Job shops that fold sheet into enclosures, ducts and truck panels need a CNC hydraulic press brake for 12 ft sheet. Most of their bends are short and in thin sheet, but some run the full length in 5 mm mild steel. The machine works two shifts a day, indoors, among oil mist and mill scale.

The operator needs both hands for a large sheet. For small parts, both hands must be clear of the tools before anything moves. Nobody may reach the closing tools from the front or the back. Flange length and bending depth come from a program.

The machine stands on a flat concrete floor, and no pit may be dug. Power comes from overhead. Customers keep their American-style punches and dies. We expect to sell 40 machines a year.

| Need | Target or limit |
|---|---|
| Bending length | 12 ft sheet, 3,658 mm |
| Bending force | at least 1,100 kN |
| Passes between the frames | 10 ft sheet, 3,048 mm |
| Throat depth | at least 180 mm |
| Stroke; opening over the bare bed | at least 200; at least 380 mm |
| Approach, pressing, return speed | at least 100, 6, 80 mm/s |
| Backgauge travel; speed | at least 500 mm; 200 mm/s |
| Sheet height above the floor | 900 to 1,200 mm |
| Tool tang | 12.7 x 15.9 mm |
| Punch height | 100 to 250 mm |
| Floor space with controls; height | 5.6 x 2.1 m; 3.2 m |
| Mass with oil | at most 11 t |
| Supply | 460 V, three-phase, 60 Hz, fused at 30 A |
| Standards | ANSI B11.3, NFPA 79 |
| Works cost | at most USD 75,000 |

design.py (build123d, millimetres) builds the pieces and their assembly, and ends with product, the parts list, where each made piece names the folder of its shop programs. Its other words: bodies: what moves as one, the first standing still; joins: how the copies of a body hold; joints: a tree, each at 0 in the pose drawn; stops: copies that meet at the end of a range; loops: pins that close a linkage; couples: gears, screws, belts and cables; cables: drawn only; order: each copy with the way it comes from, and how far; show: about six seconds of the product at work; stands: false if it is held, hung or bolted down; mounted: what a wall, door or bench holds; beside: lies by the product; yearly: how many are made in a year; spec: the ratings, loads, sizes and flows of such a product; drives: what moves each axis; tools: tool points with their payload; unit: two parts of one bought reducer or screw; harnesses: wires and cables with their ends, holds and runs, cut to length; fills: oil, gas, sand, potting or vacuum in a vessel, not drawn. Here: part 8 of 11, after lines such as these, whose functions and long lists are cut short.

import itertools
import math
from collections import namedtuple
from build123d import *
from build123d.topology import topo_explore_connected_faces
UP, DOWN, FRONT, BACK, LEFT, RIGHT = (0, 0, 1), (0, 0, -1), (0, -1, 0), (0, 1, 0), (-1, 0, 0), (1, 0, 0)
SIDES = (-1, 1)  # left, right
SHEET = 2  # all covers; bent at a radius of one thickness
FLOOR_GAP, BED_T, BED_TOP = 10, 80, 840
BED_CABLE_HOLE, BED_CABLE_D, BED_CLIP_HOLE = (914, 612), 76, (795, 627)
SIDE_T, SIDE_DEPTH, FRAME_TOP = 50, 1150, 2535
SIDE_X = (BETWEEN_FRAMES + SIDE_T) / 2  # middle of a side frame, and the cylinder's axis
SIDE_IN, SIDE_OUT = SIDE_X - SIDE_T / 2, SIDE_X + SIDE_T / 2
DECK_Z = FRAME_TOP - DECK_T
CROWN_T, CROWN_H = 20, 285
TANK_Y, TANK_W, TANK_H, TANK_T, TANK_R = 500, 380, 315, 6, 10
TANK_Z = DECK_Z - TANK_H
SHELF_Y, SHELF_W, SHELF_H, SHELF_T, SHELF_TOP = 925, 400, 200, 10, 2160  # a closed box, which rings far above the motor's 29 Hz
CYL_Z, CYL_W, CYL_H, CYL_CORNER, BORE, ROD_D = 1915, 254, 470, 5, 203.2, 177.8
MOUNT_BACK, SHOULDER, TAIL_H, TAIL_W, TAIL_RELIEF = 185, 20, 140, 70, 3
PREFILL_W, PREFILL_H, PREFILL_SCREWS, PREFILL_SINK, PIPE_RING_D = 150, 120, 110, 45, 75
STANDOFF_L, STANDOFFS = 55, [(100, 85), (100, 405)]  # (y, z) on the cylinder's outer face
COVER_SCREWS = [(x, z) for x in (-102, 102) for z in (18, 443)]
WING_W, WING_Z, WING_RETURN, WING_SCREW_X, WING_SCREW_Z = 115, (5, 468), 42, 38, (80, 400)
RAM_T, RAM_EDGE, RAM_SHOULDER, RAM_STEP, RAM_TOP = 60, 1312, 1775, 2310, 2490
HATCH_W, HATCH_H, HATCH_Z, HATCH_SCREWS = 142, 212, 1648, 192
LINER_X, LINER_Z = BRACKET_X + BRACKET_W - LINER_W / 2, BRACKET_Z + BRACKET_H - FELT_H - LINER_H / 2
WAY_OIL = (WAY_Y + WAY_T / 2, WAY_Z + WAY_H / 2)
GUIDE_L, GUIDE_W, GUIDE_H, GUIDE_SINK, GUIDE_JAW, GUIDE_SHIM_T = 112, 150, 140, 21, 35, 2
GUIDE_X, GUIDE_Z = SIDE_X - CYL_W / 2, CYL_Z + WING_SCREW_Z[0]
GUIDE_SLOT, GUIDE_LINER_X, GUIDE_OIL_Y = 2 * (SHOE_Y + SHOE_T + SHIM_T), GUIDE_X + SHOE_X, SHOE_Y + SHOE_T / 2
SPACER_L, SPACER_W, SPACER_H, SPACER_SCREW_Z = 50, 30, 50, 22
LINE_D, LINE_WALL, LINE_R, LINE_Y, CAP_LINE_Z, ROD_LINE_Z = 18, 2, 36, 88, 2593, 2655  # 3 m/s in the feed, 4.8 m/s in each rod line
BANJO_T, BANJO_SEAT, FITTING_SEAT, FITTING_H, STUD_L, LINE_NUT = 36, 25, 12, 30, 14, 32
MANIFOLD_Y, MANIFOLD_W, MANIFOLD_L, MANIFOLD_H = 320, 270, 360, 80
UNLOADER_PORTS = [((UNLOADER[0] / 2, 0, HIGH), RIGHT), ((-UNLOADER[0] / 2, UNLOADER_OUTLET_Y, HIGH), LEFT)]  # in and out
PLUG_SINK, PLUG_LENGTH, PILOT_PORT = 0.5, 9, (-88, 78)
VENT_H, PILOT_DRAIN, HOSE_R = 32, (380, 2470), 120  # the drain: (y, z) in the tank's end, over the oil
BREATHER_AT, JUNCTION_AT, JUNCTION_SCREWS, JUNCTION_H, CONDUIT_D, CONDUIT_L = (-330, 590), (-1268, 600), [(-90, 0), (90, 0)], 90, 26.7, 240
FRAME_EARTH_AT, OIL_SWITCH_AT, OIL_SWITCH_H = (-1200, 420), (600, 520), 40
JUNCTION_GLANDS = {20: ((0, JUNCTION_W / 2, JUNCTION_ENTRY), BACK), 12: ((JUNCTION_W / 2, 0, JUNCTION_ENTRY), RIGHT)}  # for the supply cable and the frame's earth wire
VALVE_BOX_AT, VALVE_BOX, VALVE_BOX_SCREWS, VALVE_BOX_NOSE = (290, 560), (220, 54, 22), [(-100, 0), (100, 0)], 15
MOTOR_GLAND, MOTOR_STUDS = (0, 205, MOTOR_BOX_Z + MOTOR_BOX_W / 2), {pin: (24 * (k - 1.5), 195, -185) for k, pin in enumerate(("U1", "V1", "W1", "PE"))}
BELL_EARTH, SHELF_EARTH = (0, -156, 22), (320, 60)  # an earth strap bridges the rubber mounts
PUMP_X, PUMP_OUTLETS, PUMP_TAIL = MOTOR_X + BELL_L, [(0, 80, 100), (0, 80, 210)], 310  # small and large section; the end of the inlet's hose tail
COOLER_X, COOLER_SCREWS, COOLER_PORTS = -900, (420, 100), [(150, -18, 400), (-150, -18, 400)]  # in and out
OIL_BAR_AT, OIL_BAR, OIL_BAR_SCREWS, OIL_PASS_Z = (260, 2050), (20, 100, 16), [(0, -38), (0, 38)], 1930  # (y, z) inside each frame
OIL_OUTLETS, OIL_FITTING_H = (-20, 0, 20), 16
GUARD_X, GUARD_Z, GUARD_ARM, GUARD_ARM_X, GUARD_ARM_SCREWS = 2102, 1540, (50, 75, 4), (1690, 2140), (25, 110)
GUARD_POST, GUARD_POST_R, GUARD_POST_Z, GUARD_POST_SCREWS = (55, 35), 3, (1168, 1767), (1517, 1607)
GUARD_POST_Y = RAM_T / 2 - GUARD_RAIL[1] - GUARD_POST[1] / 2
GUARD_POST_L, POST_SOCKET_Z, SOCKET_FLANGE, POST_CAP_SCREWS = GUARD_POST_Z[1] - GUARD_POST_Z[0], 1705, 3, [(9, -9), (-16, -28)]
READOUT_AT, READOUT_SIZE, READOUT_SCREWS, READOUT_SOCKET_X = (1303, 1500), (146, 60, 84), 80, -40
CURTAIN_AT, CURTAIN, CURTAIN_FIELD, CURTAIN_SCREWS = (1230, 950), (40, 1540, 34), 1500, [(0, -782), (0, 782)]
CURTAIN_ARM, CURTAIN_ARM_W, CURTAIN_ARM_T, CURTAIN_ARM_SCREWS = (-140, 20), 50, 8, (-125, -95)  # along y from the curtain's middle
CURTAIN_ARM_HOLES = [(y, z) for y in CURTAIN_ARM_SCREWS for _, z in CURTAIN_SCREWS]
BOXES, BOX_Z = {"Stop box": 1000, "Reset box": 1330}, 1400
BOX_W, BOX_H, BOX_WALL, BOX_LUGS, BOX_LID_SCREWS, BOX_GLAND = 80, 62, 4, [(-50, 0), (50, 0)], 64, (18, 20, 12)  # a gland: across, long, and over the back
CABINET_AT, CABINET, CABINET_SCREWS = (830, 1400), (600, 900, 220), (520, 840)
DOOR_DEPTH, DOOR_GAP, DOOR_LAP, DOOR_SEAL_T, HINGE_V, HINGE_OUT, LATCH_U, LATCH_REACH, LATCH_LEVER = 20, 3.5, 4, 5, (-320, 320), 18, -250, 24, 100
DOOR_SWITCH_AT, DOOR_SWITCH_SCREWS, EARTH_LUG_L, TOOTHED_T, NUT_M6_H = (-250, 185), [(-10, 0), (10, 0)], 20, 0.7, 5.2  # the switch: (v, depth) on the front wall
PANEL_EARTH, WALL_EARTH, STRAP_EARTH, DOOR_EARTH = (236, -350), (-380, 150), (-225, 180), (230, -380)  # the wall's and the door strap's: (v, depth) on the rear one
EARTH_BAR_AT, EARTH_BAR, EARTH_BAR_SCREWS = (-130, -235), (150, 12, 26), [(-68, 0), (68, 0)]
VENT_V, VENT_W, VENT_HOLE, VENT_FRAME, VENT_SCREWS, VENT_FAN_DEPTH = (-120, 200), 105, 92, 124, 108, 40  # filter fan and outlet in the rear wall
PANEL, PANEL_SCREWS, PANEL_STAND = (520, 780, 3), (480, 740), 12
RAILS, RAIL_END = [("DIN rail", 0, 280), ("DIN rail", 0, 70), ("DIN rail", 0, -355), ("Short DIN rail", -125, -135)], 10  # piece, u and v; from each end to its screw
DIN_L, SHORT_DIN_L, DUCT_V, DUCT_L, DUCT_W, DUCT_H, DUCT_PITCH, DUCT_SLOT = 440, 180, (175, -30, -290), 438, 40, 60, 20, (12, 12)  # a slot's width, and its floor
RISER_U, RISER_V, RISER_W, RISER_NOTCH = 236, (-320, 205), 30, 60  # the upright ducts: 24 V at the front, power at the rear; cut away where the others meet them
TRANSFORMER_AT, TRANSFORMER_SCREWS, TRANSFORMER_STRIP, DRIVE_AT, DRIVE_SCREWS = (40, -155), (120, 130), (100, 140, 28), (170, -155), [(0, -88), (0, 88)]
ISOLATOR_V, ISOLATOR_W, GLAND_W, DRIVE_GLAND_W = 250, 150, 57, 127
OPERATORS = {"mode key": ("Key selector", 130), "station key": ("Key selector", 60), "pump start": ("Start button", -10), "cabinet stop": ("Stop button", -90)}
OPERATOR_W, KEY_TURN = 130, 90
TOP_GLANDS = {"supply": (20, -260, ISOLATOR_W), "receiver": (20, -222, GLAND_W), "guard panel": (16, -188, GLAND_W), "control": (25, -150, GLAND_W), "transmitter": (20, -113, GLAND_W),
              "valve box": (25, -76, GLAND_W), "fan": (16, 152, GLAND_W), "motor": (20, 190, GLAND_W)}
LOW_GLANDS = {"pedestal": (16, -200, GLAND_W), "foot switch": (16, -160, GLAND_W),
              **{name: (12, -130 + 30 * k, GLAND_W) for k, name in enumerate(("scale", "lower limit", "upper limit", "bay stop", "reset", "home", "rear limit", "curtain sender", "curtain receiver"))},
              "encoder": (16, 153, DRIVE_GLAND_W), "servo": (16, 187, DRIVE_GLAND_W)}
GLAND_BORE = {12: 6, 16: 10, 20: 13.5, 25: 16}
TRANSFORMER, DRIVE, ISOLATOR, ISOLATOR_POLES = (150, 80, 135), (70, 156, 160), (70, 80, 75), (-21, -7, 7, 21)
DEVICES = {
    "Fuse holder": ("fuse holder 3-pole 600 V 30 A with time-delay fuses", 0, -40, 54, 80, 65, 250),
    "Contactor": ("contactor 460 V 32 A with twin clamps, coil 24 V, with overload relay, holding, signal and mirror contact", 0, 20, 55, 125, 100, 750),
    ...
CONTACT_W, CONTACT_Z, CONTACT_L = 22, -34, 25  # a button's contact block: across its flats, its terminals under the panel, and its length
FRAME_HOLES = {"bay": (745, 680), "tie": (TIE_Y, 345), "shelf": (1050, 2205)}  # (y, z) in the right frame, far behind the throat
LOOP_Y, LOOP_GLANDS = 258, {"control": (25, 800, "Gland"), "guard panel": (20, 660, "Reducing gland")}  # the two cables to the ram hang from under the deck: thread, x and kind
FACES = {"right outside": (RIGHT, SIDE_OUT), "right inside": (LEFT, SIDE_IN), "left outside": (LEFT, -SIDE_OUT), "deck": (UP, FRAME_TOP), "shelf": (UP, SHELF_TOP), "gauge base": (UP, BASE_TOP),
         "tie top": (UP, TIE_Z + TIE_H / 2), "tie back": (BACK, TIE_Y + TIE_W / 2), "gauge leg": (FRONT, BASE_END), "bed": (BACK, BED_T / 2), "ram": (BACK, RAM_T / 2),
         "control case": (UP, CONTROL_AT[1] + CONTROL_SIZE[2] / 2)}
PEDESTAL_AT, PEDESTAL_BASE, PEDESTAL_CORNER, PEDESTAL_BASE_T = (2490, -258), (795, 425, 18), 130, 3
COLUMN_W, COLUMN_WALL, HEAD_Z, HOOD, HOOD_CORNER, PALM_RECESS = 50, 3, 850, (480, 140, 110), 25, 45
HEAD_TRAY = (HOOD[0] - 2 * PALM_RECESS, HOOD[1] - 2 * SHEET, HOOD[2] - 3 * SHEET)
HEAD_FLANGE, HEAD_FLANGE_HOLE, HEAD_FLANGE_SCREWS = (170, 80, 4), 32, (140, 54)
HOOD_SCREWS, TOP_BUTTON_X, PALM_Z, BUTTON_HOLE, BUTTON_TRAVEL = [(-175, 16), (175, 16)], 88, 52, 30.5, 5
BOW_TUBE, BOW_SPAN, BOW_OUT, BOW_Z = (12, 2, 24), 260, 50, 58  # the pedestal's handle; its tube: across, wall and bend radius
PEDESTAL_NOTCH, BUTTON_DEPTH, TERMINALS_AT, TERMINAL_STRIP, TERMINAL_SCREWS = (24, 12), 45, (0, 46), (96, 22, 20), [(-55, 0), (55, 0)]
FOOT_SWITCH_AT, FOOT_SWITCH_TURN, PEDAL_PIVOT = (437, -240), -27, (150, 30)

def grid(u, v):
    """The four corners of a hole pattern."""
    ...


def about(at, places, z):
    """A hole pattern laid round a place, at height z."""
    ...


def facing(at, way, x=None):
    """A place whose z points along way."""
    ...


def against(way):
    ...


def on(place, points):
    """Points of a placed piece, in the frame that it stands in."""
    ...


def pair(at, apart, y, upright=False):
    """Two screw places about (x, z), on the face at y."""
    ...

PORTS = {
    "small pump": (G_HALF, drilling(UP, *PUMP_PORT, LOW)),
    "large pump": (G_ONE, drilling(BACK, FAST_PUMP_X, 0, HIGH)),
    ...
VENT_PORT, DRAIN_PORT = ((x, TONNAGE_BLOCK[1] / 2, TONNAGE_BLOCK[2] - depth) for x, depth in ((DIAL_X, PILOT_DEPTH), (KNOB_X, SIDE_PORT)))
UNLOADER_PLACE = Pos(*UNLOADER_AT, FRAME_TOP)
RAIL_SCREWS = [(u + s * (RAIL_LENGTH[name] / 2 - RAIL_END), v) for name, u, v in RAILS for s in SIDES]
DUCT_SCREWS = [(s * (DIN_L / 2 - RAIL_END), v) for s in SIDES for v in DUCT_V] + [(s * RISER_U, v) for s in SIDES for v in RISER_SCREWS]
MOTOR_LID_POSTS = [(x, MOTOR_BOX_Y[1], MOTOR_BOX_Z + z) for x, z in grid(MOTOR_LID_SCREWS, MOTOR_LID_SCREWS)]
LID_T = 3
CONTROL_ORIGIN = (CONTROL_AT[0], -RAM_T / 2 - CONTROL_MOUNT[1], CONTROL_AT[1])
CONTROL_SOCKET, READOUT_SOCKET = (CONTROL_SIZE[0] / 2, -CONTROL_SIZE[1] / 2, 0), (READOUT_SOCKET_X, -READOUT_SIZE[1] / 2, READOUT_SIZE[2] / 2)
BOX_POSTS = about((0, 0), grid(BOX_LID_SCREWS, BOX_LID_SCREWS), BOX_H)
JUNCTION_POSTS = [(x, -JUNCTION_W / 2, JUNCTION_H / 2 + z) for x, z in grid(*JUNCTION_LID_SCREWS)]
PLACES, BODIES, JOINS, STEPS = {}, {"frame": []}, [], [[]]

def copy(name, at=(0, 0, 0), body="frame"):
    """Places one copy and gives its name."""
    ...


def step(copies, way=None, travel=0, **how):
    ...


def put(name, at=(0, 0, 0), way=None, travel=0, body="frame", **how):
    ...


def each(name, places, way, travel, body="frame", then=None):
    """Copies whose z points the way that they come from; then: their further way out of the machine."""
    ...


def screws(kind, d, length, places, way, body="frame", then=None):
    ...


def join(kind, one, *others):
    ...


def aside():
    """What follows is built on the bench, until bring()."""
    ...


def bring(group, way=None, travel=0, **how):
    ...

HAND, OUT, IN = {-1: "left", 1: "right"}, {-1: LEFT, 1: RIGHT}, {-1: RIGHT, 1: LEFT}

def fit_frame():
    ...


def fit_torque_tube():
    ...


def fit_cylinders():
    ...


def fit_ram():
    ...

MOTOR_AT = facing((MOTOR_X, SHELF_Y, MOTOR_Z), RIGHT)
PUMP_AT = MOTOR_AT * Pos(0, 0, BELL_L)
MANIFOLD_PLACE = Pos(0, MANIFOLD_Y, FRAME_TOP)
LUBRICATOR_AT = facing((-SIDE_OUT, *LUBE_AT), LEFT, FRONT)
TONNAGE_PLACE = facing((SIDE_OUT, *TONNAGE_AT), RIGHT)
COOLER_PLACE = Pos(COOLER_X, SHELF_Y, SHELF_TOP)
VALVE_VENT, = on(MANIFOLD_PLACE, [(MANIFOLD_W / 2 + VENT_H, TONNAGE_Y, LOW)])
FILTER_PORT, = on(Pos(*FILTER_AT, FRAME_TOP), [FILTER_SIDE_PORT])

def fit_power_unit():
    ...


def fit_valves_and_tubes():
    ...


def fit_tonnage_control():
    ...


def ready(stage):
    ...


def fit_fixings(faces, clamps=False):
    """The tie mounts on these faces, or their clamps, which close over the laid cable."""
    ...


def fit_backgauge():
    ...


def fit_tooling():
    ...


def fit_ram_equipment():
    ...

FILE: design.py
def fit_covers():
    for s in SIDES:
        x, spacer_y, spacer_z = s * SIDE_X, (SPACER_W - GUIDE_W) / 2, CYL_Z + WING_SCREW_Z[1]
        put("Cover spacer", Pos(s * GUIDE_X, spacer_y, spacer_z) * Rot(0, 0, 0 if s > 0 else 180), FRONT, 100)
        screws("Cap screw", 8, 60, [(s * (GUIDE_X - SPACER_L), spacer_y, spacer_z + SPACER_SCREW_Z)], IN[s])
        put(f"Gib cover {HAND[s]}", (s * GUIDE_X, -GUIDE_W / 2, CYL_Z), FRONT, 120)
        screws("Button screw", 6, 10, [(s * (GUIDE_X - WING_SCREW_X), -GUIDE_W / 2 - SHEET, CYL_Z + z) for z in WING_SCREW_Z], FRONT)
        standoffs = [(x + s * CYL_W / 2, y, CYL_Z + z) for y, z in STANDOFFS]
        each("Cover standoff", standoffs, OUT[s], 15)
        put(f"Cylinder cover {HAND[s]}", (x, -CYL_W / 2, CYL_Z), FRONT, 300)
        screws("Button screw", 6, 10, behind(standoffs, IN[s], STANDOFF_L + SHEET), OUT[s])
        screws("Button screw", 6, 10, [(x + u, -CYL_W / 2 - SHEET, CYL_Z + z) for u, z in COVER_SCREWS], FRONT)
        put("Window plate", (x, -RAM_T / 2, HATCH_Z), FRONT, 20, "ram")
        screws("Button screw", 6, 10, pair((x, HATCH_Z), HATCH_SCREWS, -RAM_T / 2 - SHEET, True), FRONT, "ram")


CABINET_PLACE = facing((SIDE_OUT, *CABINET_AT), RIGHT)
PANEL_PLACE = CABINET_PLACE * Pos(0, 0, SHEET + PANEL_STAND + PANEL[2])
DOOR_X = SIDE_OUT + CABINET[2] + DOOR_GAP + SHEET
HINGE_AT = (DOOR_X - DOOR_DEPTH - 1, CABINET_AT[0] + CABINET[0] / 2 + HINGE_OUT)
LATCH_AT = (DOOR_X, CABINET_AT[0] + LATCH_U, CABINET_AT[1])
ISOLATOR_AT, = on(CABINET_PLACE, [(SHEET - CABINET[0] / 2, ISOLATOR_V, ISOLATOR_W)])


def behind(places, way, t=SHEET):
    """The same places on the other face of a sheet that faces way."""
    return [tuple(Vector(at) - Vector(way) * t) for at in places]


# each earth point lies on the metal that it bonds
EARTHS = {"frame": Pos(*FRAME_EARTH_AT, FRAME_TOP), "panel": PANEL_PLACE * Pos(*PANEL_EARTH),
          "wall": CABINET_PLACE * facing((CABINET[0] / 2 - SHEET, *WALL_EARTH), LEFT, UP), "strap": CABINET_PLACE * facing((CABINET[0] / 2 - SHEET, *STRAP_EARTH), LEFT, DOWN),
          "door": CABINET_PLACE * facing((*DOOR_EARTH, CABINET[2] + DOOR_GAP), DOWN, LEFT),
          "shelf": Pos(0, SHELF_Y) * facing((*SHELF_EARTH, SHELF_TOP), UP, BACK), "bell": facing(on(MOTOR_AT, [BELL_EARTH])[0], RIGHT, DOWN)}
LUGS, GLANDS, PLUGS = {}, {}, {}  # the copy and its place, by the name of its earth point or cable
DOOR_SWITCH_PLACE = CABINET_PLACE * facing((SHEET - CABINET[0] / 2, *DOOR_SWITCH_AT), RIGHT)
VENT_PLACES = [CABINET_PLACE * facing((CABINET[0] / 2, v, VENT_W), RIGHT, DOWN) for v in VENT_V]


def fit_earth(name, stud, body="frame"):
    """A toothed washer bites into the metal, which is left bare of paint there. The lug lies under a screw's head, or between two nuts on a stud that the first locks in the sheet."""
    at = EARTHS[name]
    way, lug = tuple(round(c) for c in at.z_axis.direction), at * Pos(0, 0, TOOTHED_T + stud * NUT_M6_H)
    put("Toothed washer", at, way, 20, body)
    if stud:
        screws("Cap screw", 6, 16, on(at, [(0, 0, -SHEET)]), against(way), body)
        each("Nut M6", on(at, [(0, 0, TOOTHED_T)]), way, 20, body)
    LUGS[name] = put("Earth lug", lug, way, 20, body), lug
    if stud:
        each("Nut M6", on(lug, [(0, 0, 1)]), way, 20, body)
    else:
        screws("Button screw", 6, 10, on(lug, [(0, 0, 1)]), way)


def fit_glands(rows, way, nuts=False, then=None, kind="Gland"):
    """rows: the cable's name, the thread, and the place on the wall."""
    for size in GLAND_BORE:
        places = {name: at for name, its, at in rows if its == size}
        if places:
            for (name, at), gland in zip(places.items(), each(f"{kind} M{size}", places.values(), way, 15, then=then)):
                GLANDS[name] = gland, facing(at, way)
            if nuts:
                each(f"Gland nut M{size}", behind(places.values(), way), against(way), 25, then=[[200, 0, 0]])


def curtain_place(side):
    """Each half of the light curtain has its socket at the lower end."""
    return facing((side * (SIDE_IN - CURTAIN_ARM_T), *CURTAIN_AT), IN[side], (0, -side, 0))


HINGES = [(*HINGE_AT, CABINET_AT[1] + v) for v in HINGE_V]
JUNCTION_PLACE = Pos(*JUNCTION_AT, FRAME_TOP)


def fit_cabinet():
    aside()
    cabinet = put("Cabinet", CABINET_PLACE)
    join("weld", put("Cabinet rim", CABINET_PLACE * Pos(0, 0, CABINET[2]), RIGHT, 20), cabinet)
    for at in HINGES:
        join("weld", put("Hinge pin half", at, BACK, 20), cabinet)
    fit_earth("wall", True)
    fit_earth("strap", True)
    put("Door switch", DOOR_SWITCH_PLACE, path=[[0, 40, 0], [100, 0, 0]])
    screws("Button screw", 5, 8, on(DOOR_SWITCH_PLACE, about((0, 0), DOOR_SWITCH_SCREWS, -SHEET)), FRONT)
    bring("cabinet", RIGHT, 600)
    screws("Cap screw", 10, 20, on(CABINET_PLACE, about((0, 0), grid(*CABINET_SCREWS), SHEET)), RIGHT)
    each("Panel spacer", on(CABINET_PLACE, about((0, 0), grid(*PANEL_SCREWS), SHEET)), RIGHT, 250)
    aside()
    put("Mounting panel", PANEL_PLACE)
    rails = step([copy(name, PANEL_PLACE * Pos(u, v)) for name, u, v in RAILS], RIGHT, 20)
    ducts = each("Wire duct", on(PANEL_PLACE, [(0, v, 0) for v in DUCT_V]), RIGHT, 70)
    risers = each("Riser duct", on(PANEL_PLACE, [(s * RISER_U, 0, 0) for s in SIDES]), RIGHT, 70)
    put("Transformer", PANEL_PLACE * Pos(*TRANSFORMER_AT), RIGHT, 80)
    put("Servo drive", PANEL_PLACE * Pos(*DRIVE_AT), RIGHT, 80)
    holes = about((0, 0), RAIL_SCREWS, 1) + about((0, 0), DUCT_SCREWS, 2)
    screws("Button screw", 5, 8, on(PANEL_PLACE, holes + about(TRANSFORMER_AT, grid(*TRANSFORMER_SCREWS), 2) + about(DRIVE_AT, DRIVE_SCREWS, 2)), RIGHT)
    for name, (_, rail, u, *_) in DEVICES.items():
        join("snap", put(name, PANEL_PLACE * Pos(u, RAILS[rail][2]), RIGHT, 80), rails[rail])
    fit_earth("panel", False)
    put("Earth bar", PANEL_PLACE * Pos(*EARTH_BAR_AT), RIGHT, 80)
    screws("Cap screw", 5, 35, on(PANEL_PLACE, about(EARTH_BAR_AT, EARTH_BAR_SCREWS, EARTH_BAR[2])), RIGHT)
    bring("panel", RIGHT, 250)
    screws("Cap screw", 8, 30, on(PANEL_PLACE, about((0, 0), grid(*PANEL_SCREWS), 0)), RIGHT)
    for glands, v, way in ((TOP_GLANDS, CABINET[1] / 2, UP), (LOW_GLANDS, -CABINET[1] / 2, DOWN)):
        fit_glands([(name, size, *on(CABINET_PLACE, [(u, v, w)])) for name, (size, u, w) in glands.items()], way, True)
    put("Isolator", facing(ISOLATOR_AT, FRONT), path=[[0, 40, 0], [150, 0, 0]])
    each("Panel nut", behind([ISOLATOR_AT], BACK), FRONT, 20)
    each("Isolator handle", [ISOLATOR_AT], FRONT, 30, "isolator")
    for joint in OPERATORS:
        fit_button(joint, then=[[150, 0, 0]])
    for name, at in zip(("Filter fan", "Outlet louvre"), VENT_PLACES):
        put(name, at, BACK, 60)
        each("Hood screw", on(at, about((0, 0), grid(VENT_SCREWS, VENT_SCREWS), 4)), BACK, 15)
    ready("panel")  # the panel is wired here, and its ducts are shut
    for duct, v in zip(ducts, DUCT_V):
        join("snap", put("Duct cover", PANEL_PLACE * Pos(0, v), RIGHT, 220), duct)
    for riser, s in zip(risers, SIDES):
        join("snap", put("Riser cover", PANEL_PLACE * Pos(s * RISER_U, 0), RIGHT, 220), riser)
    fit_earth("frame", False)
    for s, name in zip(SIDES, ("Curtain sender", "Curtain receiver")):
        (y, z), x = CURTAIN_AT, s * (SIDE_IN - CURTAIN_ARM_T)
        step([copy("Curtain arm", (x + s * CURTAIN_ARM_T / 2, y, z + v)) for _, v in CURTAIN_SCREWS], BACK, 100)
        screws("Cap screw", 6, 20, [(x, y + u, z + v) for u, v in CURTAIN_ARM_HOLES], IN[s], then=[[0, 300, 0]])
        put(name, curtain_place(s), BACK, 100)
        screws("Cap screw", 6, 12, [(x - s * 4, y, z + v) for _, v in CURTAIN_SCREWS], IN[s])
    put("Junction box", JUNCTION_PLACE, UP, 50)
    screws("Cap screw", 8, 16, about(JUNCTION_AT, JUNCTION_SCREWS, FRAME_TOP + 4), UP)
    put("Valve box", (*VALVE_BOX_AT, FRAME_TOP), UP, 50)
    screws("Cap screw", 6, 20, about(VALVE_BOX_AT, VALVE_BOX_SCREWS, FRAME_TOP + 10), UP)
    put("Supply conduit", (*JUNCTION_AT, FRAME_TOP + JUNCTION_H - 16), UP, 30)


def fit_cable_ways():
    """Grommets, the other glands and the tie mounts: all that is there before the cables are drawn in."""
    each("Frame grommet", [(SIDE_OUT, *at) for at in FRAME_HOLES.values()], RIGHT, 60)
    join("glue", put("Edge guard", (0, 0, 0), FRONT, 80, "ram"), "Ram-1")
    each("Bed grommet", [(BED_CABLE_HOLE[0], BED_T / 2, BED_CABLE_HOLE[1])], BACK, 90)
    for name, (size, x, kind) in LOOP_GLANDS.items():
        fit_glands([(f"{name} loop", size, (x, LOOP_Y, DECK_Z))], DOWN, then=[[0, 0, -CROWN_H - 100]], kind=kind)
    for name, (size, (at, way)) in zip(("junction", "frame earth"), JUNCTION_GLANDS.items()):
        fit_glands([(name, size, *on(JUNCTION_PLACE, [at]))], way)
    fit_glands([("motor box", 20, *on(MOTOR_AT, [MOTOR_GLAND]))], RIGHT)
    fit_fixings([face for face in FACES if not face.startswith(("gauge", "tie"))])


def fit_plugs_and_lids():
    """With the cables laid and tied: their clamps, the plugs that show, and the lids of the two terminal boxes."""
    fit_fixings(FACES, True)
    rows = [("control", "Control plug", facing(on(Pos(*CONTROL_ORIGIN), [CONTROL_SOCKET])[0], RIGHT, UP), RIGHT, "ram"),
            ("guard panel", "Round plug", Pos(READOUT_AT[0], -RAM_T / 2, READOUT_AT[1]) * Pos(*READOUT_SOCKET), UP, "ram"),
            *[(name, "Round plug", facing((s * (GUARD_X - GUARD_POST[0] / 2 - SOCKET_FLANGE), GUARD_POST_Y, POST_SOCKET_Z), IN[s]), IN[s], f"{HAND[s]} post")
              for s, name in zip(SIDES, ("transmitter", "receiver"))]]
    for name, piece, at, way, body in rows:
        PLUGS[name] = put(piece, at, way, 20, body), at
    put("Motor lid", MOTOR_AT, UP, 30)
    screws("Button screw", 5, 16, on(MOTOR_AT * Pos(0, LID_T, 0), MOTOR_LID_POSTS), UP)
    put("Junction box lid", JUNCTION_PLACE, FRONT, 30)
    screws("Button screw", 5, 16, on(JUNCTION_PLACE * Pos(0, -LID_T, 0), JUNCTION_POSTS), FRONT)


def fit_door():
    aside()
    at = facing((DOOR_X, *CABINET_AT), LEFT)
    door = put("Cabinet door", at, body="door")
    for hinge in HINGES:
        join("weld", put("Hinge door half", hinge, BACK, 20, "door"), door)
    join("glue", put("Door seal", at * Pos(0, 0, SHEET), LEFT, 40, "door"), door)
    step([copy("Latch housing", facing(LATCH_AT, RIGHT), "door"), copy("Latch knob", facing(LATCH_AT, RIGHT), "latch")], RIGHT, 40)
    each("Panel nut", behind([LATCH_AT], RIGHT), LEFT, 40, "door")
    put("Latch cam", facing(LATCH_AT, RIGHT), LEFT, 20, "latch")
    screws("Button screw", 5, 8, behind([LATCH_AT], RIGHT, LATCH_REACH + 4), LEFT, "latch")
    fit_earth("door", True, "door")
    bring("door", turn={"at": [*HINGE_AT, CABINET_AT[1]], "axis": list(UP), "angle": 90}, path=[[0, 0, 32], [0, 100, 0]])


PEDESTAL_HEAD = Pos(*PEDESTAL_AT, HEAD_Z)
NOTCH_AT = (PEDESTAL_AT[0], PEDESTAL_AT[1] + (PEDESTAL_BASE[1] - PEDESTAL_BASE_T) / 2, PEDESTAL_NOTCH[1] / 2)
TERMINALS_PLACE = PEDESTAL_HEAD * Pos(*TERMINALS_AT, SHEET)
PALMS, TOP_BUTTONS = (on(PEDESTAL_HEAD, [(s * x, 0, z) for s in SIDES]) for x, z in ((HEAD_TRAY[0] / 2, PALM_Z), (TOP_BUTTON_X, HOOD[2])))
BOX_PLACES = {name: facing((x, BOXES[name], BOX_Z), LEFT, FRONT) for name, x in zip(BOXES, (SIDE_IN, SIDE_IN - CURTAIN_ARM_T))}
BOXED = {"bay stop": ("Stop button", "Stop box"), "reset": ("Reset button", "Reset box")}
# joint: the piece, its place, and the way that it faces
BUTTONS = {"left palm": ("Palm button", PALMS[0], LEFT), "right palm": ("Palm button", PALMS[1], RIGHT), "ram up": ("Ram-up button", TOP_BUTTONS[0], UP), "stop": ("Stop button", TOP_BUTTONS[1], UP),
           **{joint: (name, on(CABINET_PLACE, [(-CABINET[0] / 2, v, OPERATOR_W)])[0], FRONT) for joint, (name, v) in OPERATORS.items()},
           **{joint: (name, on(BOX_PLACES[box], [(0, 0, BOX_H + SHEET)])[0], LEFT) for joint, (name, box) in BOXED.items()}}
KEYS = [joint for joint, (name, _) in OPERATORS.items() if name == "Key selector"]
BUTTON_PARTS = {}
FOOT_SWITCH_PLACE = Pos(*FOOT_SWITCH_AT) * Rot(0, 0, FOOT_SWITCH_TURN)
PEDAL_PLACE = FOOT_SWITCH_PLACE * Pos(0, *PEDAL_PIVOT)


def fit_button(joint, then=None):
    name, at, way = BUTTONS[joint]
    BUTTON_PARTS[joint] = step([copy(name, facing(at, way)), copy(f"{name} head", facing(at, way), joint)], way, 100)
    each("Button nut", behind([at], way), against(way), 50, then=then)


OUT_OF_BAY = [[-150, 0, 0], [0, 500, 0]]


def fit_rear_buttons():
    put("Reset arm", (SIDE_IN, CURTAIN_AT[0], BOX_Z), BACK, 200)
    screws("Cap screw", 6, 20, [(SIDE_IN - CURTAIN_ARM_T, CURTAIN_AT[0] + y, BOX_Z) for y in CURTAIN_ARM_SCREWS], LEFT)
    for name, at in BOX_PLACES.items():
        put(name, at, path=OUT_OF_BAY)
        screws("Cap screw", 6, 16, on(at, about((0, 0), BOX_LUGS, BOX_WALL)), LEFT, then=OUT_OF_BAY)


def close_stations():
    """The pedestal's hood and the two boxes' lids go on as their buttons are wired."""
    step(["@hood"], UP, 130)
    for s, way in zip(SIDES, (FRONT, BACK)):
        each("Hood screw", on(PEDESTAL_HEAD, [(x, s * HOOD[1] / 2, z) for x, z in HOOD_SCREWS]), way, 15)
    for joint, (_, name) in BOXED.items():
        at = BOX_PLACES[name]
        aside()
        put(f"{name} lid", at)
        fit_button(joint)
        bring(f"{joint} lid", path=OUT_OF_BAY)
        screws("Button screw", 5, 16, on(at * Pos(0, 0, SHEET), BOX_POSTS), LEFT, then=OUT_OF_BAY)


def fit_pedestal():
    aside()
    hood = put("Pedestal hood", PEDESTAL_HEAD)
    join("weld", put("Pedestal handle", PEDESTAL_HEAD * Pos(-BOW_SPAN / 2, -HOOD[1] / 2, BOW_Z), FRONT, 20), hood)
    fit_button("ram up")
    fit_button("stop")
    hood_steps = STEPS.pop()
    STEPS[-1].append({"group": "hood", "steps": hood_steps})
    aside()
    base = put("Pedestal base", (*PEDESTAL_AT, 0))
    column = join("weld", put("Pedestal column", (*PEDESTAL_AT, PEDESTAL_BASE[2]), UP, 20), base)
    join("weld", put("Pedestal flange", PEDESTAL_HEAD, UP, 20), column)
    head = put("Pedestal tray", PEDESTAL_HEAD, UP, 20)
    screws("Cap screw", 6, 16, about(PEDESTAL_AT, grid(*HEAD_FLANGE_SCREWS), HEAD_Z - HEAD_FLANGE[2]), DOWN)
    each("Nut M6", about(PEDESTAL_AT, grid(*HEAD_FLANGE_SCREWS), HEAD_Z + SHEET), UP, 120)
    each("Base grommet", [(*PEDESTAL_AT, PEDESTAL_BASE[2] - PEDESTAL_BASE_T)], DOWN, 30)
    join("snap", put("Notch grommet", NOTCH_AT, DOWN, 30), base)
    join("snap", put("Cord grip", PEDESTAL_HEAD * Pos(0, 0, SHEET), UP, 120), head)
    put("Terminal strip", TERMINALS_PLACE, UP, 120)
    each("Hood screw", on(TERMINALS_PLACE, about((0, 0), TERMINAL_SCREWS, 4)), UP, 120)
    fit_button("left palm")
    fit_button("right palm")
    bring("pedestal", RIGHT, 300)
    step([copy("Foot switch", FOOT_SWITCH_PLACE), copy("Pedal", PEDAL_PLACE, "pedal")], FRONT, 200)


fit_frame()
fit_torque_tube()
fit_cylinders()
fit_ram()
fit_power_unit()
fit_valves_and_tubes()
fit_tonnage_control()
fit_tooling()
fit_backgauge()
fit_cabinet()
fit_ram_equipment()
fit_pedestal()
fit_rear_buttons()
fit_cable_ways()
ready("ways")  # the machine's cables are laid here
fit_plugs_and_lids()
close_stations()
fit_door()
fit_covers()


# ================================================================ Hoses and oil lines
def cable(d, *points, finish="black rubber", bend=8):
    """A plain place is a corner of a straight run on the frame, and is rounded; (body, place) or (body, place, direction) is passed through."""
    rows = [at if isinstance(at[0], str) else (None, at) for at in points]
    legs = [Vector(b[1]) - Vector(a[1]) for a, b in zip(rows, rows[1:])]
    through = []
    for k, (body, at, *way) in enumerate(rows):
        before, after = legs[max(k - 1, 0)], legs[min(k, len(legs) - 1)]
        if body is None and 0 < k < len(legs):
            setback = min(bend * d, 0.45 * before.length, 0.45 * after.length)
            through += [("frame", Vector(at) - before.normalized() * setback, before), ("frame", Vector(at) + after.normalized() * setback, after)]
        else:
            through.append((body or "frame", at, Vector(way[0]) if way else before.normalized() + after.normalized()))
    return {"d": d, "finish": finish, "through": [[body, list(at), list(way.normalized())] for body, at, way in through]}


def hose_end(at, face, arriving=False):
    """Where a hose meets the fitting in a port."""
    return "frame", tuple(Vector(at) + Vector(face) * FITTING_H), against(face) if arriving else face


def manifold_end(port, arriving=False):
    at, face, _ = PORTS[port][1]
    return hose_end(on(MANIFOLD_PLACE, [at])[0], face, arriving)


def pilot_hose(side):
    x = side * (SIDE_X + PILOT_PORT[0])
    return cable(12, manifold_end(f"{HAND[side]} pilot"), *[("frame", (side * u, y, FRAME_TOP + z), OUT[side]) for u, y, z in PILOT_WAY[side]],
                 ("frame", (x - side * 40, 130, CAP_LINE_Z - 22)), ("frame", (x, PILOT_PORT[1], CYL_Z + CYL_H + PREFILL_H + 30), DOWN))

def tonnage_hoses():
    """The vent hose comes over the deck and the ram's cables, and down the right frame; the drain hose goes up beside it into the tank's end."""
    vent, drain = on(TONNAGE_PLACE, [VENT_PORT, DRAIN_PORT])
    lane, bow, z = MANIFOLD_Y, SIDE_OUT + FITTING_H + HOSE_R, VALVE_VENT[2]
    yield cable(12, hose_end(VALVE_VENT, RIGHT), *[("frame", (x, lane, z + rise), RIGHT) for x, rise in ((600, 0), (1250, 40), (SIDE_X, 0))], ("frame", (SIDE_X + HOSE_R, lane, z - HOSE_R), DOWN),
                hose_end(vent, UP, True))
    yield cable(12, hose_end(drain, UP), ("frame", (bow, PILOT_DRAIN[0], PILOT_DRAIN[1] - HOSE_R), UP), hose_end((SIDE_OUT, *PILOT_DRAIN), RIGHT, True))


PILOT_WAY = {-1: [(480, 365, 8), (720, 300, 40), (1320, 230, 23)], 1: [(450, 200, 23), (1320, 200, 23)]}  # above the deck: between divider and filter, and over the cables
OIL_X = SIDE_IN - OIL_BAR[2] / 2


def oil_line(*points):
    return cable(4, *points, finish="white plastic")


def oil_bar_end(side, end):
    return side * OIL_X, OIL_BAR_AT[0], OIL_BAR_AT[1] + end * OIL_BAR[1] / 2


def gib_lines(side):
    """From a junction bar's outlets round the mount plate to the way and to both jaws of the guide block."""
    y, turn = OIL_BAR_AT[0] - OIL_BAR[0], MOUNT_BACK + 30
    fittings = [(LINER_X, *WAY_OIL)] + [(GUIDE_LINER_X, face * GUIDE_OIL_Y, GUIDE_Z + GUIDE_H / 2) for face in (1, -1)]
    for k, (v, (x, to_y, top)) in enumerate(zip(OIL_OUTLETS, fittings)):
        z, lane, over = OIL_BAR_AT[1] + v, GUIDE_X - 26 + 8 * k, top + OIL_FITTING_H + 45
        run = [(OIL_X, y, z), (OIL_X, turn, z), (lane, turn, z), (lane, to_y, over), (x, to_y, over), (x, to_y, top + OIL_FITTING_H)]
        yield oil_line(*[(side * at[0], *at[1:]) for at in run])


LUBE_OUTLET, = on(LUBRICATOR_AT, [(0, 92, 52)])
CABLES = [
    # hoses: two pressure lines, and the return from the manifold through the cooler to the filter
    cable(24, hose_end(on(PUMP_AT, PUMP_OUTLETS)[0], UP), *[("frame", at) for at in ((420, 770, 2620), (450, 510, 2645), (439, 405, 2720), (400, 390, 2782), (295, 375, 2806),
          (130, 300, 2757), (-30, 200, 2705))], manifold_end("small pump", True), finish="dark grey rubber"),
    cable(30, hose_end(on(PUMP_AT, PUMP_OUTLETS)[1], UP), ("frame", (720, 900, 2700)), ("frame", (1010, 730, 2640), (0.1, -1, -0.35)),
          hose_end(on(UNLOADER_PLACE, [UNLOADER_PORTS[0][0]])[0], RIGHT, True), finish="dark grey rubber"),
    cable(22, manifold_end("cooler"), ("frame", (95, 620, 2630)), ("frame", (-250, 770, 2660)), ("frame", (-600, 890, 2720)), hose_end(on(COOLER_PLACE, COOLER_PORTS)[0], UP, True)),
    cable(22, hose_end(on(COOLER_PLACE, COOLER_PORTS)[1], UP), ("frame", (-900, 830, 2710)), ("frame", (-660, 660, 2610)), hose_end(FILTER_PORT, BACK, True)),
    *[pilot_hose(s) for s in SIDES],
    *tonnage_hoses(),
    # oil lines: from the lubricator through the left frame to its junction bar, across to the right one, and from each to its way and guide block
    oil_line(LUBE_OUTLET, (*LUBE_OUTLET[:2], 1100), *[(-SIDE_OUT - 3, OIL_BAR_AT[0], z) for z in (1350, OIL_PASS_Z - 120)], (-1670, OIL_BAR_AT[0], OIL_PASS_Z - 50), (-1670, OIL_BAR_AT[0], OIL_PASS_Z),
             (45 - SIDE_IN, OIL_BAR_AT[0], OIL_PASS_Z), oil_bar_end(-1, -1)),
    oil_line(oil_bar_end(-1, 1), (-OIL_X, OIL_BAR_AT[0], TANK_Z), *[(s * 1480, TANK_Y - TANK_W / 2 - 3, TANK_Z + 50) for s in SIDES],
             (OIL_X, OIL_BAR_AT[0], TANK_Z), oil_bar_end(1, 1)),
    *[line for s in SIDES for line in gib_lines(s)],
]


# ================================================================ Wiring
# 460 V, three-phase, 25 A: works' feeder > junction box > isolator > fuses 30 A > contactor with overload > pump motor, 19 A; all in 6 mm2.
# 230 V, 6 A: control fuses > transformer > breaker > servo drive, cooler fan and power supply, in 1.5 mm2. Its N is earthed at the transformer.
# 24 V, 10 A, earthed at 0V, through the fuse terminals: 2 A each for logic (24L), sensors (24S), gauge control (24C) and laser guard (24G),
#   and 8 A for the valves (24V; 24E behind the safety relay). The outputs to the valves are short-circuit proof at 2 A.
# Emergency stop: the three stop buttons in two chains, the rear curtain and the door switch > safety relay > contactor coil, the servo's safe torque off, and 24E.
# Reset: the relay arms only as the reset button is let go, with the curtain clear and the contactor's mirror contact shut. This starts nothing.
# Start: safety relay > mode key > start button, with the holding contact across it > overload contact and coil, which are linked to it in the contactor.
# Hold-to-run: palm buttons, pedal, keys, laser guard, the ram's limits and the valves' position switches > stroke controller > directional, decompression and approach valves.
#   The PLC asks it for each move, works the low-speed and unloading valves, and enables the servo once the pump runs.
# Depth: the gauge control feeds and reads the linear scale, ends the stroke through the PLC, and sets the backgauge over CAN.
# Earth: junction box > frame, and > isolator > earth bar > each unit and row of terminals, panel and wall; wall > door; frame > pump set. Screens end on the earth terminals.
HARNESSES, ABOVE, BELOW = [], 1, -1
UPPER, LOWER, MAINS = "Upper terminals", "Lower terminals", "Power terminals"
SIGNAL_AMPS, WAY_PITCH, WAY_COLUMNS, WAY_LEVELS = 0.02, 5, 4, 10
WIRE_SIZES = {2: 0.75, 8: 1.5, 12: 2.5, 30: 6}  # mm2 in the cabinet, up to so many amps


def ways(text):
    """Reads "pin=net:amps, ..." as {pin: (net, amps)}. An earth wire's amps are those of the circuit that it protects."""
    rows = [item.replace(":", "=").split("=") for item in text.split(", ")]
    return {pin: (net, float(amps[0]) if amps else SIGNAL_AMPS) for pin, net, *amps in rows}


def load(net, amps):
    return [] if net == "PE" else [amps]


def spread(pins, pitch=WAY_PITCH):
    """Terminals in rows of four, about their middle."""
    columns, rows = min(len(pins), WAY_COLUMNS), math.ceil(len(pins) / WAY_COLUMNS)
    return {pin: (pitch * (k % columns - (columns - 1) / 2), WAY_LEVELS * (k // columns - (rows - 1) / 2)) for k, pin in enumerate(pins)}


def direction(place, way):
    return list((place * Pos(*way)).position - place.position)


def end(on_copy, by, place, at, out, **more):
    """A plug or a lead at a point of a placed piece."""
    keyed = {"keyed": "numbered sleeve"} if by.startswith("M") else {}
    return {"on": on_copy, "by": by, "at": list(on(place, [at])[0]), "out": direction(place, out), **keyed, **more}


def terminals(on_copy, place, pins, out, by="ferrule", **more):
    """Single wires, each in a terminal of its own."""
    middle = [(min(c) + max(c)) / 2 for c in zip(*pins.values())]
    return end(on_copy, by, place, middle, out, pins=dict(zip(pins, map(list, on(place, pins.values())))), **more)


def lug_end(name, on_copy):
    lug, place = LUGS[name]
    return end(on_copy, "ring M6", place, (0, EARTH_LUG_L, 3.5), BACK, drawn=lug)


def button_end(joint, pins, flat):
    """On the flat of its contact block that looks that way."""
    _, at, way = BUTTONS[joint]
    face = facing(Vector(at) + Vector(way) * CONTACT_Z + Vector(flat) * CONTACT_W / 2, flat, Vector(way).cross(Vector(flat)))
    return terminals(BUTTON_PARTS[joint][0], face, {pin: (*xy, 0) for pin, xy in spread(pins).items()}, UP)


# ---- The cables that end on the rows of terminals: cores, diameter, row, and under the u of each group of terminals the pins at the cable's far end
FIELD = {
    "receiver": ("0.5 screened robot cable", 12, UPPER, {-200: "1=front beam, 2=24G:0.2, 3=middle beam, 4=rear beam, 7=0V:0.2, 8=PE"}),
    "guard panel": ("0.5 screened twisted-pair robot cable", 10, UPPER, {-180: "1=mute lamp, 2=24G:0.2, 3=RS-485 A, 4=RS-485 B, 7=0V:0.2, 8=PE"}),
    "control": ("0.5 screened twisted-pair robot cable", 16, UPPER, {
        -160: "9=24C:1, 10=0V:1, 11=CAN high, 12=CAN low, 13=at depth, 14=slow point, 15=control ready, 16=next bend, 17=PE",
        -140: "1=scale 5V:0.1, 2=scale 0V:0.1, 3=scale A+, 4=scale A-, 5=scale B+, 6=scale B-, 7=scale R+, 8=scale R-"}),
    "transmitter": ("0.5 screened robot cable", 12, UPPER, {-120: "1=laser 1, 2=24G:0.2, 3=laser 2, 7=0V:0.2, 8=PE"}),
    "valve box": ("0.75 PUR cable", 15, UPPER, {
        -100: "1=0V:3, 2=0V:3, 3=down:1.5, 4=up:1.5, 5=decompression:1.3, 6=low speed:1.3, 7=left approach 1:0.8, 8=left approach 2:0.8, 9=right approach 1:0.8, 10=right approach 2:0.8, 11=unloading:0.8",
        -80: "12=24S:0.2, 13=spool centred, 14=decompression open, 15=left shut 1, 16=left shut 2, 17=right shut 1, 18=right shut 2, 19=oil level, 20=oil hot, PE=PE"}),
    "fan": ("1.5 PVC cable", 8.5, MAINS, {160: "L=5L:0.6, N=5N:0.6, PE=PE"}),
    "motor": ("6 PVC cable", 13.4, MAINS, {190: "U1=U:19, V1=V:19, W1=W:19, PE=PE"}),
    "pedestal": ("0.75 PUR cable", 9.6, LOWER, {
        -200: "1=left palm feed, 2=left palm NO, 3=left palm NC, 4=24S, 5=ram up, 6=stop A2, 7=stop A3, 8=stop B2, 9=stop B3, 10=right palm feed, 11=right palm NO, 12=right palm NC"}),
    "foot switch": ("0.75 rubber cable", 10, LOWER, {-160: "1=pedal feed, 2=pedal NO, 3=pedal NC, PE=PE"}),
    "scale": ("0.14 screened twisted-pair robot cable", 6, LOWER, {-120: "1=scale 5V:0.1, 2=scale 0V:0.1, 3=scale A+, 4=scale A-, 5=scale B+, 6=scale B-, 7=scale R+, 8=scale R-"}),
    "lower limit": ("0.34 PUR cable", 5, LOWER, {-100: "1=24S, 3=0V, 4=lower limit"}),
    "upper limit": ("0.34 PUR cable", 5, LOWER, {-60: "1=24S, 3=0V, 4=upper limit"}),
    "bay stop": ("0.5 PUR cable", 6, LOWER, {-40: "11=stop A3, 12=stop A4, 21=stop B3, 22=stop B4"}),
    "reset": ("0.5 PUR cable", 5, LOWER, {0: "13=reset 1, 14=reset 2"}),
    "home": ("0.34 PUR cable", 5, LOWER, {20: "1=24S, 3=0V, 4=home"}),
    "rear limit": ("0.34 PUR cable", 5, LOWER, {40: "1=24S, 3=0V, 4=rear limit"}),
    "curtain sender": ("0.34 PUR cable", 5, LOWER, {80: "1=24S:0.1, 3=0V:0.1, 5=PE"}),
    "curtain receiver": ("0.34 PUR cable", 5, LOWER, {120: "1=24S:0.2, 2=curtain 1, 3=0V:0.2, 4=curtain 2, 5=PE"}),
}
FIELD_CORES = {name: ways(", ".join(groups.values())) for name, (*_, groups) in FIELD.items()}
PEDESTAL_CORES = FIELD_CORES["pedestal"]


def strip_ways(side):
    """The front or rear row of the pedestal's terminal strip."""
    length, w, h = TERMINAL_STRIP
    return {pin: (length * ((k + 0.5) / len(PEDESTAL_CORES) - 0.5), side * w / 4, h) for k, pin in enumerate(PEDESTAL_CORES)}


# ---- The mounting panel. A group is the terminals in a unit's upper or lower side whose wires share a slot of the duct
ON_PANEL = {name: (u, RAILS[rail][2], h) for name, (_, rail, u, _, h, *_) in DEVICES.items()}  # u, v and height
ON_PANEL.update({"Transformer": (*TRANSFORMER_AT, TRANSFORMER_STRIP[1]), "Servo drive": (*DRIVE_AT, DRIVE[1]), "Earth bar": (*EARTH_BAR_AT, EARTH_BAR[1])})
CONTROL_LEVEL, POWER_LEVEL, POLE_PITCH = 40, 20, 18  # over the panel: control wires lie over the power wires
Group = namedtuple("Group", "unit side u ways hole pitch level")


def control(unit, side, u, text, level=CONTROL_LEVEL):
    return Group(unit, side, u, ways(text), 3, WAY_PITCH, level)


def power(unit, side, u, text, pitch=8, level=POWER_LEVEL):
    return Group(unit, side, u, ways(text), 5, pitch, level)


def entries(group):
    _, v, h = ON_PANEL[group.unit]
    return {pin: (group.u + du, v + group.side * h / 2, group.level + dw) for pin, (du, dw) in spread(group.ways, group.pitch).items()}


def group_end(*groups, pins=None):
    places = {pin: at for group in groups for pin, at in entries(group).items() if pins is None or pin in pins}
    return terminals(f"{groups[0].unit}-1", PANEL_PLACE, places, (0, groups[0].side, 0))


def field_groups(name):
    """A cable's terminals, numbered along their row, on the side toward its gland."""
    *_, row, texts = FIELD[name]
    groups = [(power if row == MAINS else control)(row, BELOW if row == LOWER else ABOVE, u, text) for u, text in texts.items()]
    return [group._replace(ways={str(next(NUMBERS[row])): way for way in group.ways.values()}) for group in groups]


NUMBERS = {row: itertools.count(1) for row in (UPPER, LOWER, MAINS)}
FIELD_GROUPS = {name: field_groups(name) for name in FIELD}
JUMPERS = {  # over the top row
    "Contactor feed": (power("Fuse holder", ABOVE, -40, "2=2L1:25, 4=2L2:25, 6=2L3:25", POLE_PITCH), power("Contactor", ABOVE, 20, "1=2L1, 3=2L2, 5=2L3", POLE_PITCH)),
    "Control fuse feed": (power("Contactor", ABOVE, 29, "3b=2L2:25, 5b=2L3:25", POLE_PITCH, 34), power("Control fuses", ABOVE, 70, "1=2L2, 3=2L3", POLE_PITCH, 34)),
    "230 V feed": (power("Breaker", ABOVE, 110, "2=5L:6, 4=5N:6", POLE_PITCH), power(MAINS, ABOVE, 140, "L=5L, N=5N")),
}
POWER_GROUPS = [
    power("Fuse holder", BELOW, -40, "1=1L1:25, 3=1L2:25, 5=1L3:25", POLE_PITCH),
    power("Contactor", BELOW, 20, "2=U:19, 4=V:19, 6=W:19", POLE_PITCH),
    power("Control fuses", BELOW, 70, "2=3L2:3, 4=3L3:3", POLE_PITCH),
    power("Breaker", BELOW, 110, "1=4L:6, 3=4N:6", POLE_PITCH),
    power(MAINS, BELOW, 150, "L1=5L, N1=5N, L2=5L, N2=5N"),
    power(MAINS, BELOW, 190, "4=U, 5=V, 6=W, 7=PE:25"),
    power("Transformer", BELOW, 20, "X1=4L, X2=4N, bond=PE:6, PE=PE:6"),
    power("Transformer", BELOW, 60, "H1=3L2, H2=3L3"),
    power("Servo drive", BELOW, 180, "L=5L:4, N=5N:4, PE=PE:10"),
    power("Power supply", BELOW, -80, "L=5L:1.5, N=5N:1.5, PE=PE:6", level=45),  # its wires pass over the earth bar
    power("Power supply", ABOVE, -100, "+=24P:10, -=0V:10"),
    power("Fuse terminals", ABOVE, -140, "in=24P, common=0V, bond=PE:10"),
    power(UPPER, BELOW, -120, "PE=PE:6"),
    power(LOWER, ABOVE, -20, "PE=PE:6"),
]
CONTROL_GROUPS = [
    control("Contactor", BELOW, 20, "13=start feed:0.3, 13b=start feed, 14=start:0.3, A2=0V:0.3, 21=reset 2, 22=reset 3, 43=24L, 44=pump running", 48),
    control("PLC", ABOVE, -180, "L+=24L:0.3, M=0V:0.3, I0=oil level, I1=oil hot, I2=pump running, I3=at depth, I4=slow point, I5=control ready"),
    control("PLC", BELOW, -180, "I6=home, I7=rear limit, I8=ram up, I9=relay armed, I10=drive ready, I11=ram at top, I12=stroke wanted"),
    control("PLC", ABOVE, -120, "2L+=24E:2.5, Q0=low speed, Q1=unloading, Q2=next bend"),
    control("PLC", BELOW, -100, "Q3=ask down, Q4=ask up, Q5=ask fast, Q6=servo enable"),
    control("Stroke controller", ABOVE, -40, "O1=down, O2=up, O3=decompression, O4=left approach 1, O5=left approach 2, O6=right approach 1, O7=right approach 2"),
    control("Stroke controller", ABOVE, -20, "I1=spool centred, I2=decompression open, I3=left shut 1, I4=left shut 2, I5=right shut 1, I6=right shut 2"),
    control("Stroke controller", ABOVE, 0, "O8=mute, I7=guard 1, I8=guard 2"),
    control("Stroke controller", BELOW, -40, "T1=left palm feed, I9=left palm NO, I10=left palm NC, T2=right palm feed, I11=right palm NO, I12=right palm NC, T3=pedal feed, I13=pedal NO, I14=pedal NC"),
    control("Stroke controller", BELOW, -20, "I15=lower limit, I16=upper limit, I17=inch, I18=single stroke, I19=by palms, I20=by pedal"),
    control("Stroke controller", BELOW, 0, "A1=24L:0.2, A2=0V:0.2, L+=24E:6, I21=ask down, I22=ask up, I23=ask fast, Y1=ram at top, Y2=stroke wanted"),
    control("Safety relay", ABOVE, 40, "S34=reset 3, 24=armed:0.3"),
    control("Safety relay", BELOW, 40, "A1=24L:0.2, A2=0V:0.2, 13=24V:6, 14=24E:6, 23=24L:0.3, 33=24L, 34=STO 1, 43=24L, 44=STO 2, Y32=relay armed"),
    control("Safety relay", BELOW, 60, "S11=stop A1, S12=stop A4, S21=stop B1, S22=stop B4, S33=reset 1, S41=curtain 1, S42=curtain 2, S51=door 1, S52=door 2"),
    control("Guard controller", ABOVE, 100, "OSSD1=guard 1, OSSD2=guard 2, M=mute"),
    control("Guard controller", ABOVE, 120, "T1=laser 1, T2=laser 2, R1=front beam, R2=middle beam, R3=rear beam, H=mute lamp"),
    control("Guard controller", ABOVE, 160, "A=RS-485 A, B=RS-485 B"),
    control("Guard controller", BELOW, 100, "+=24G:0.4, -=0V:0.4"),
    control("Servo drive", ABOVE, 160, "STO1=STO 1, STO2=STO 2, COM=0V, EN=servo enable, RDY1=24L, RDY2=drive ready"),
    control("Servo drive", ABOVE, 180, "H=CAN high, L=CAN low"),
]
# the rows' inner sides; supplies are bridged along each row, and fed once with the whole row's current
ROW_FEEDS = {UPPER: {"24G": 0.6, "24C": 1, "24S": 0.2, "0V": 8}, LOWER: {"24S": 0.5, "0V": 0.5}}
SUPPLIES = ("24L", "24S", "24C", "24G", "24V", "24E", "0V")
OPERATOR_WAYS = {"mode key": "13=armed, 14=start feed:0.3, 23=24L, 24=inch, 34=single stroke", "station key": "13=24L, 14=by palms, 24=by pedal",
                 "pump start": "13=start feed:0.3, 14=start", "cabinet stop": "11=stop A1, 12=stop A2, 21=stop B1, 22=stop B2"}
LINKS = {"scale": ("0.14 screened twisted-pair cable", 5), "CAN": ("0.34 screened twisted-pair cable", 5), "RS-485": ("0.34 screened twisted-pair cable", 5)}  # by their nets' first word
# a station is one end of the panel's wiring: its terminals, and its way (u, v, w) to a duct's middle line
Station = namedtuple("Station", "name ways end path foot")


def station(group):
    _, v, _ = ON_PANEL[group.unit]
    duct, slot = min((at for at in DUCT_V if (at - v) * group.side > 0), key=lambda at: abs(at - v)), DUCT_PITCH * round(group.u / DUCT_PITCH)
    path = [(slot, duct - group.side * (DUCT_W / 2 + 8), group.level)] * (slot != group.u or group.level > CONTROL_LEVEL)
    return Station(f"{group.unit} {next(iter(group.ways))}", group.ways, group_end(group), path, (slot, duct))


def row_stations():
    feeds = {row: dict(amps) for row, amps in ROW_FEEDS.items()}
    for group in INNER_GROUPS:
        fed = feeds[group.unit]
        yield station(group)._replace(ways={pin: (net, fed.pop(net, amps)) for pin, (net, amps) in group.ways.items() if net in fed or net not in (*SUPPLIES, "PE")})


def wall_station(name, text, its_end, u, v):
    """On the cabinet's front wall: toward the panel, and through the nearest slot into the front riser."""
    slot = DUCT_V[0] % 10 + 5 + DUCT_PITCH * (v // DUCT_PITCH)
    return Station(name, ways(text), its_end, [(u, v, 2 * CONTROL_LEVEL), (u, slot, CONTROL_LEVEL)], (-RISER_U, slot))


def distribution(stations, nets, kind, unit, side, slots, size, *more):
    """A terminal of its own for each wire that takes one of these nets."""
    wanted = [net for net in nets for each_one in stations for its, _ in each_one.ways.values() if its == net]
    pins = [f"{k}={net}" for k, net in enumerate(wanted, 1)]
    return [kind(unit, side, u, ", ".join(pins[k:k + size]), *more) for u, k in zip(slots, range(0, len(pins), size))]


def connect(stations):
    """Joins the two terminals of each net; where it has more, each is wired to the unit that has most. Gives net, amps, and both (station, pin)."""
    nets = {}
    for each_one in stations:
        for pin, (net, amps) in each_one.ways.items():
            nets.setdefault(net, []).append((each_one, pin, amps))
    for net, points in nets.items():
        units = [point[0].end["on"] for point in points]
        hub = [point for point, unit in zip(points, units) if unit == max(units, key=units.count)][:len(points) // 2]
        for a, b in zip(hub, [point for point in points if point not in hub], strict=True):
            yield net, max(a[2], b[2]), a[:2], b[:2]


def panel_wire(net, amps, a, b, least=0):
    """NFPA 79: black for 460 V, red and white for 230 V, blue for 24 V."""
    colour = {"PE": "green-yellow", "4L": "red", "5L": "red", "4N": "white", "5N": "white"}.get(net, "black" if net[1:2] == "L" or net in "UVW" else "blue")
    size = next(mm2 for most, mm2 in WIRE_SIZES.items() if amps <= most and mm2 >= least)
    return [net, ".".join(a), ".".join(b), f"{size} mm2 {colour} 600 V", *load(net, amps)]


def core_colour(net, pin, k, count):
    """Cordsets have the colours of their pins, data cables those of DIN 47100, and larger cables numbered black cores."""
    if net == "PE":
        return "green-yellow"
    if count <= 5:
        return {"1": "brown", "2": "white", "3": "blue", "4": "black", "N": "blue"}.get(pin, ("brown", "black", "grey", "white")[k % 4])
    return ("white", "brown", "green", "yellow", "grey", "pink", "blue", "red")[k] if count <= 8 else "black"


def multicore(kind, d, start, finish, cores):
    """cores: net, amps, and the pin at each end."""
    return {"kind": f"{len(cores)}x{kind}", "d": d, "from": start, "to": finish,
            "cores": [[net, a, b, core_colour(net, b, k, len(cores)), *load(net, amps)] for k, (net, amps, a, b) in enumerate(cores)]}


DUCT_FORKS, RISER_FORKS, FORK_ROOM = (-170, -90, -10, 70, 150), (90, -50, -200), 25


def dressed(start, points, finish, **more):
    return {"via": [start, *map(list, on(PANEL_PLACE, points)), finish], "dressed": True, **more}
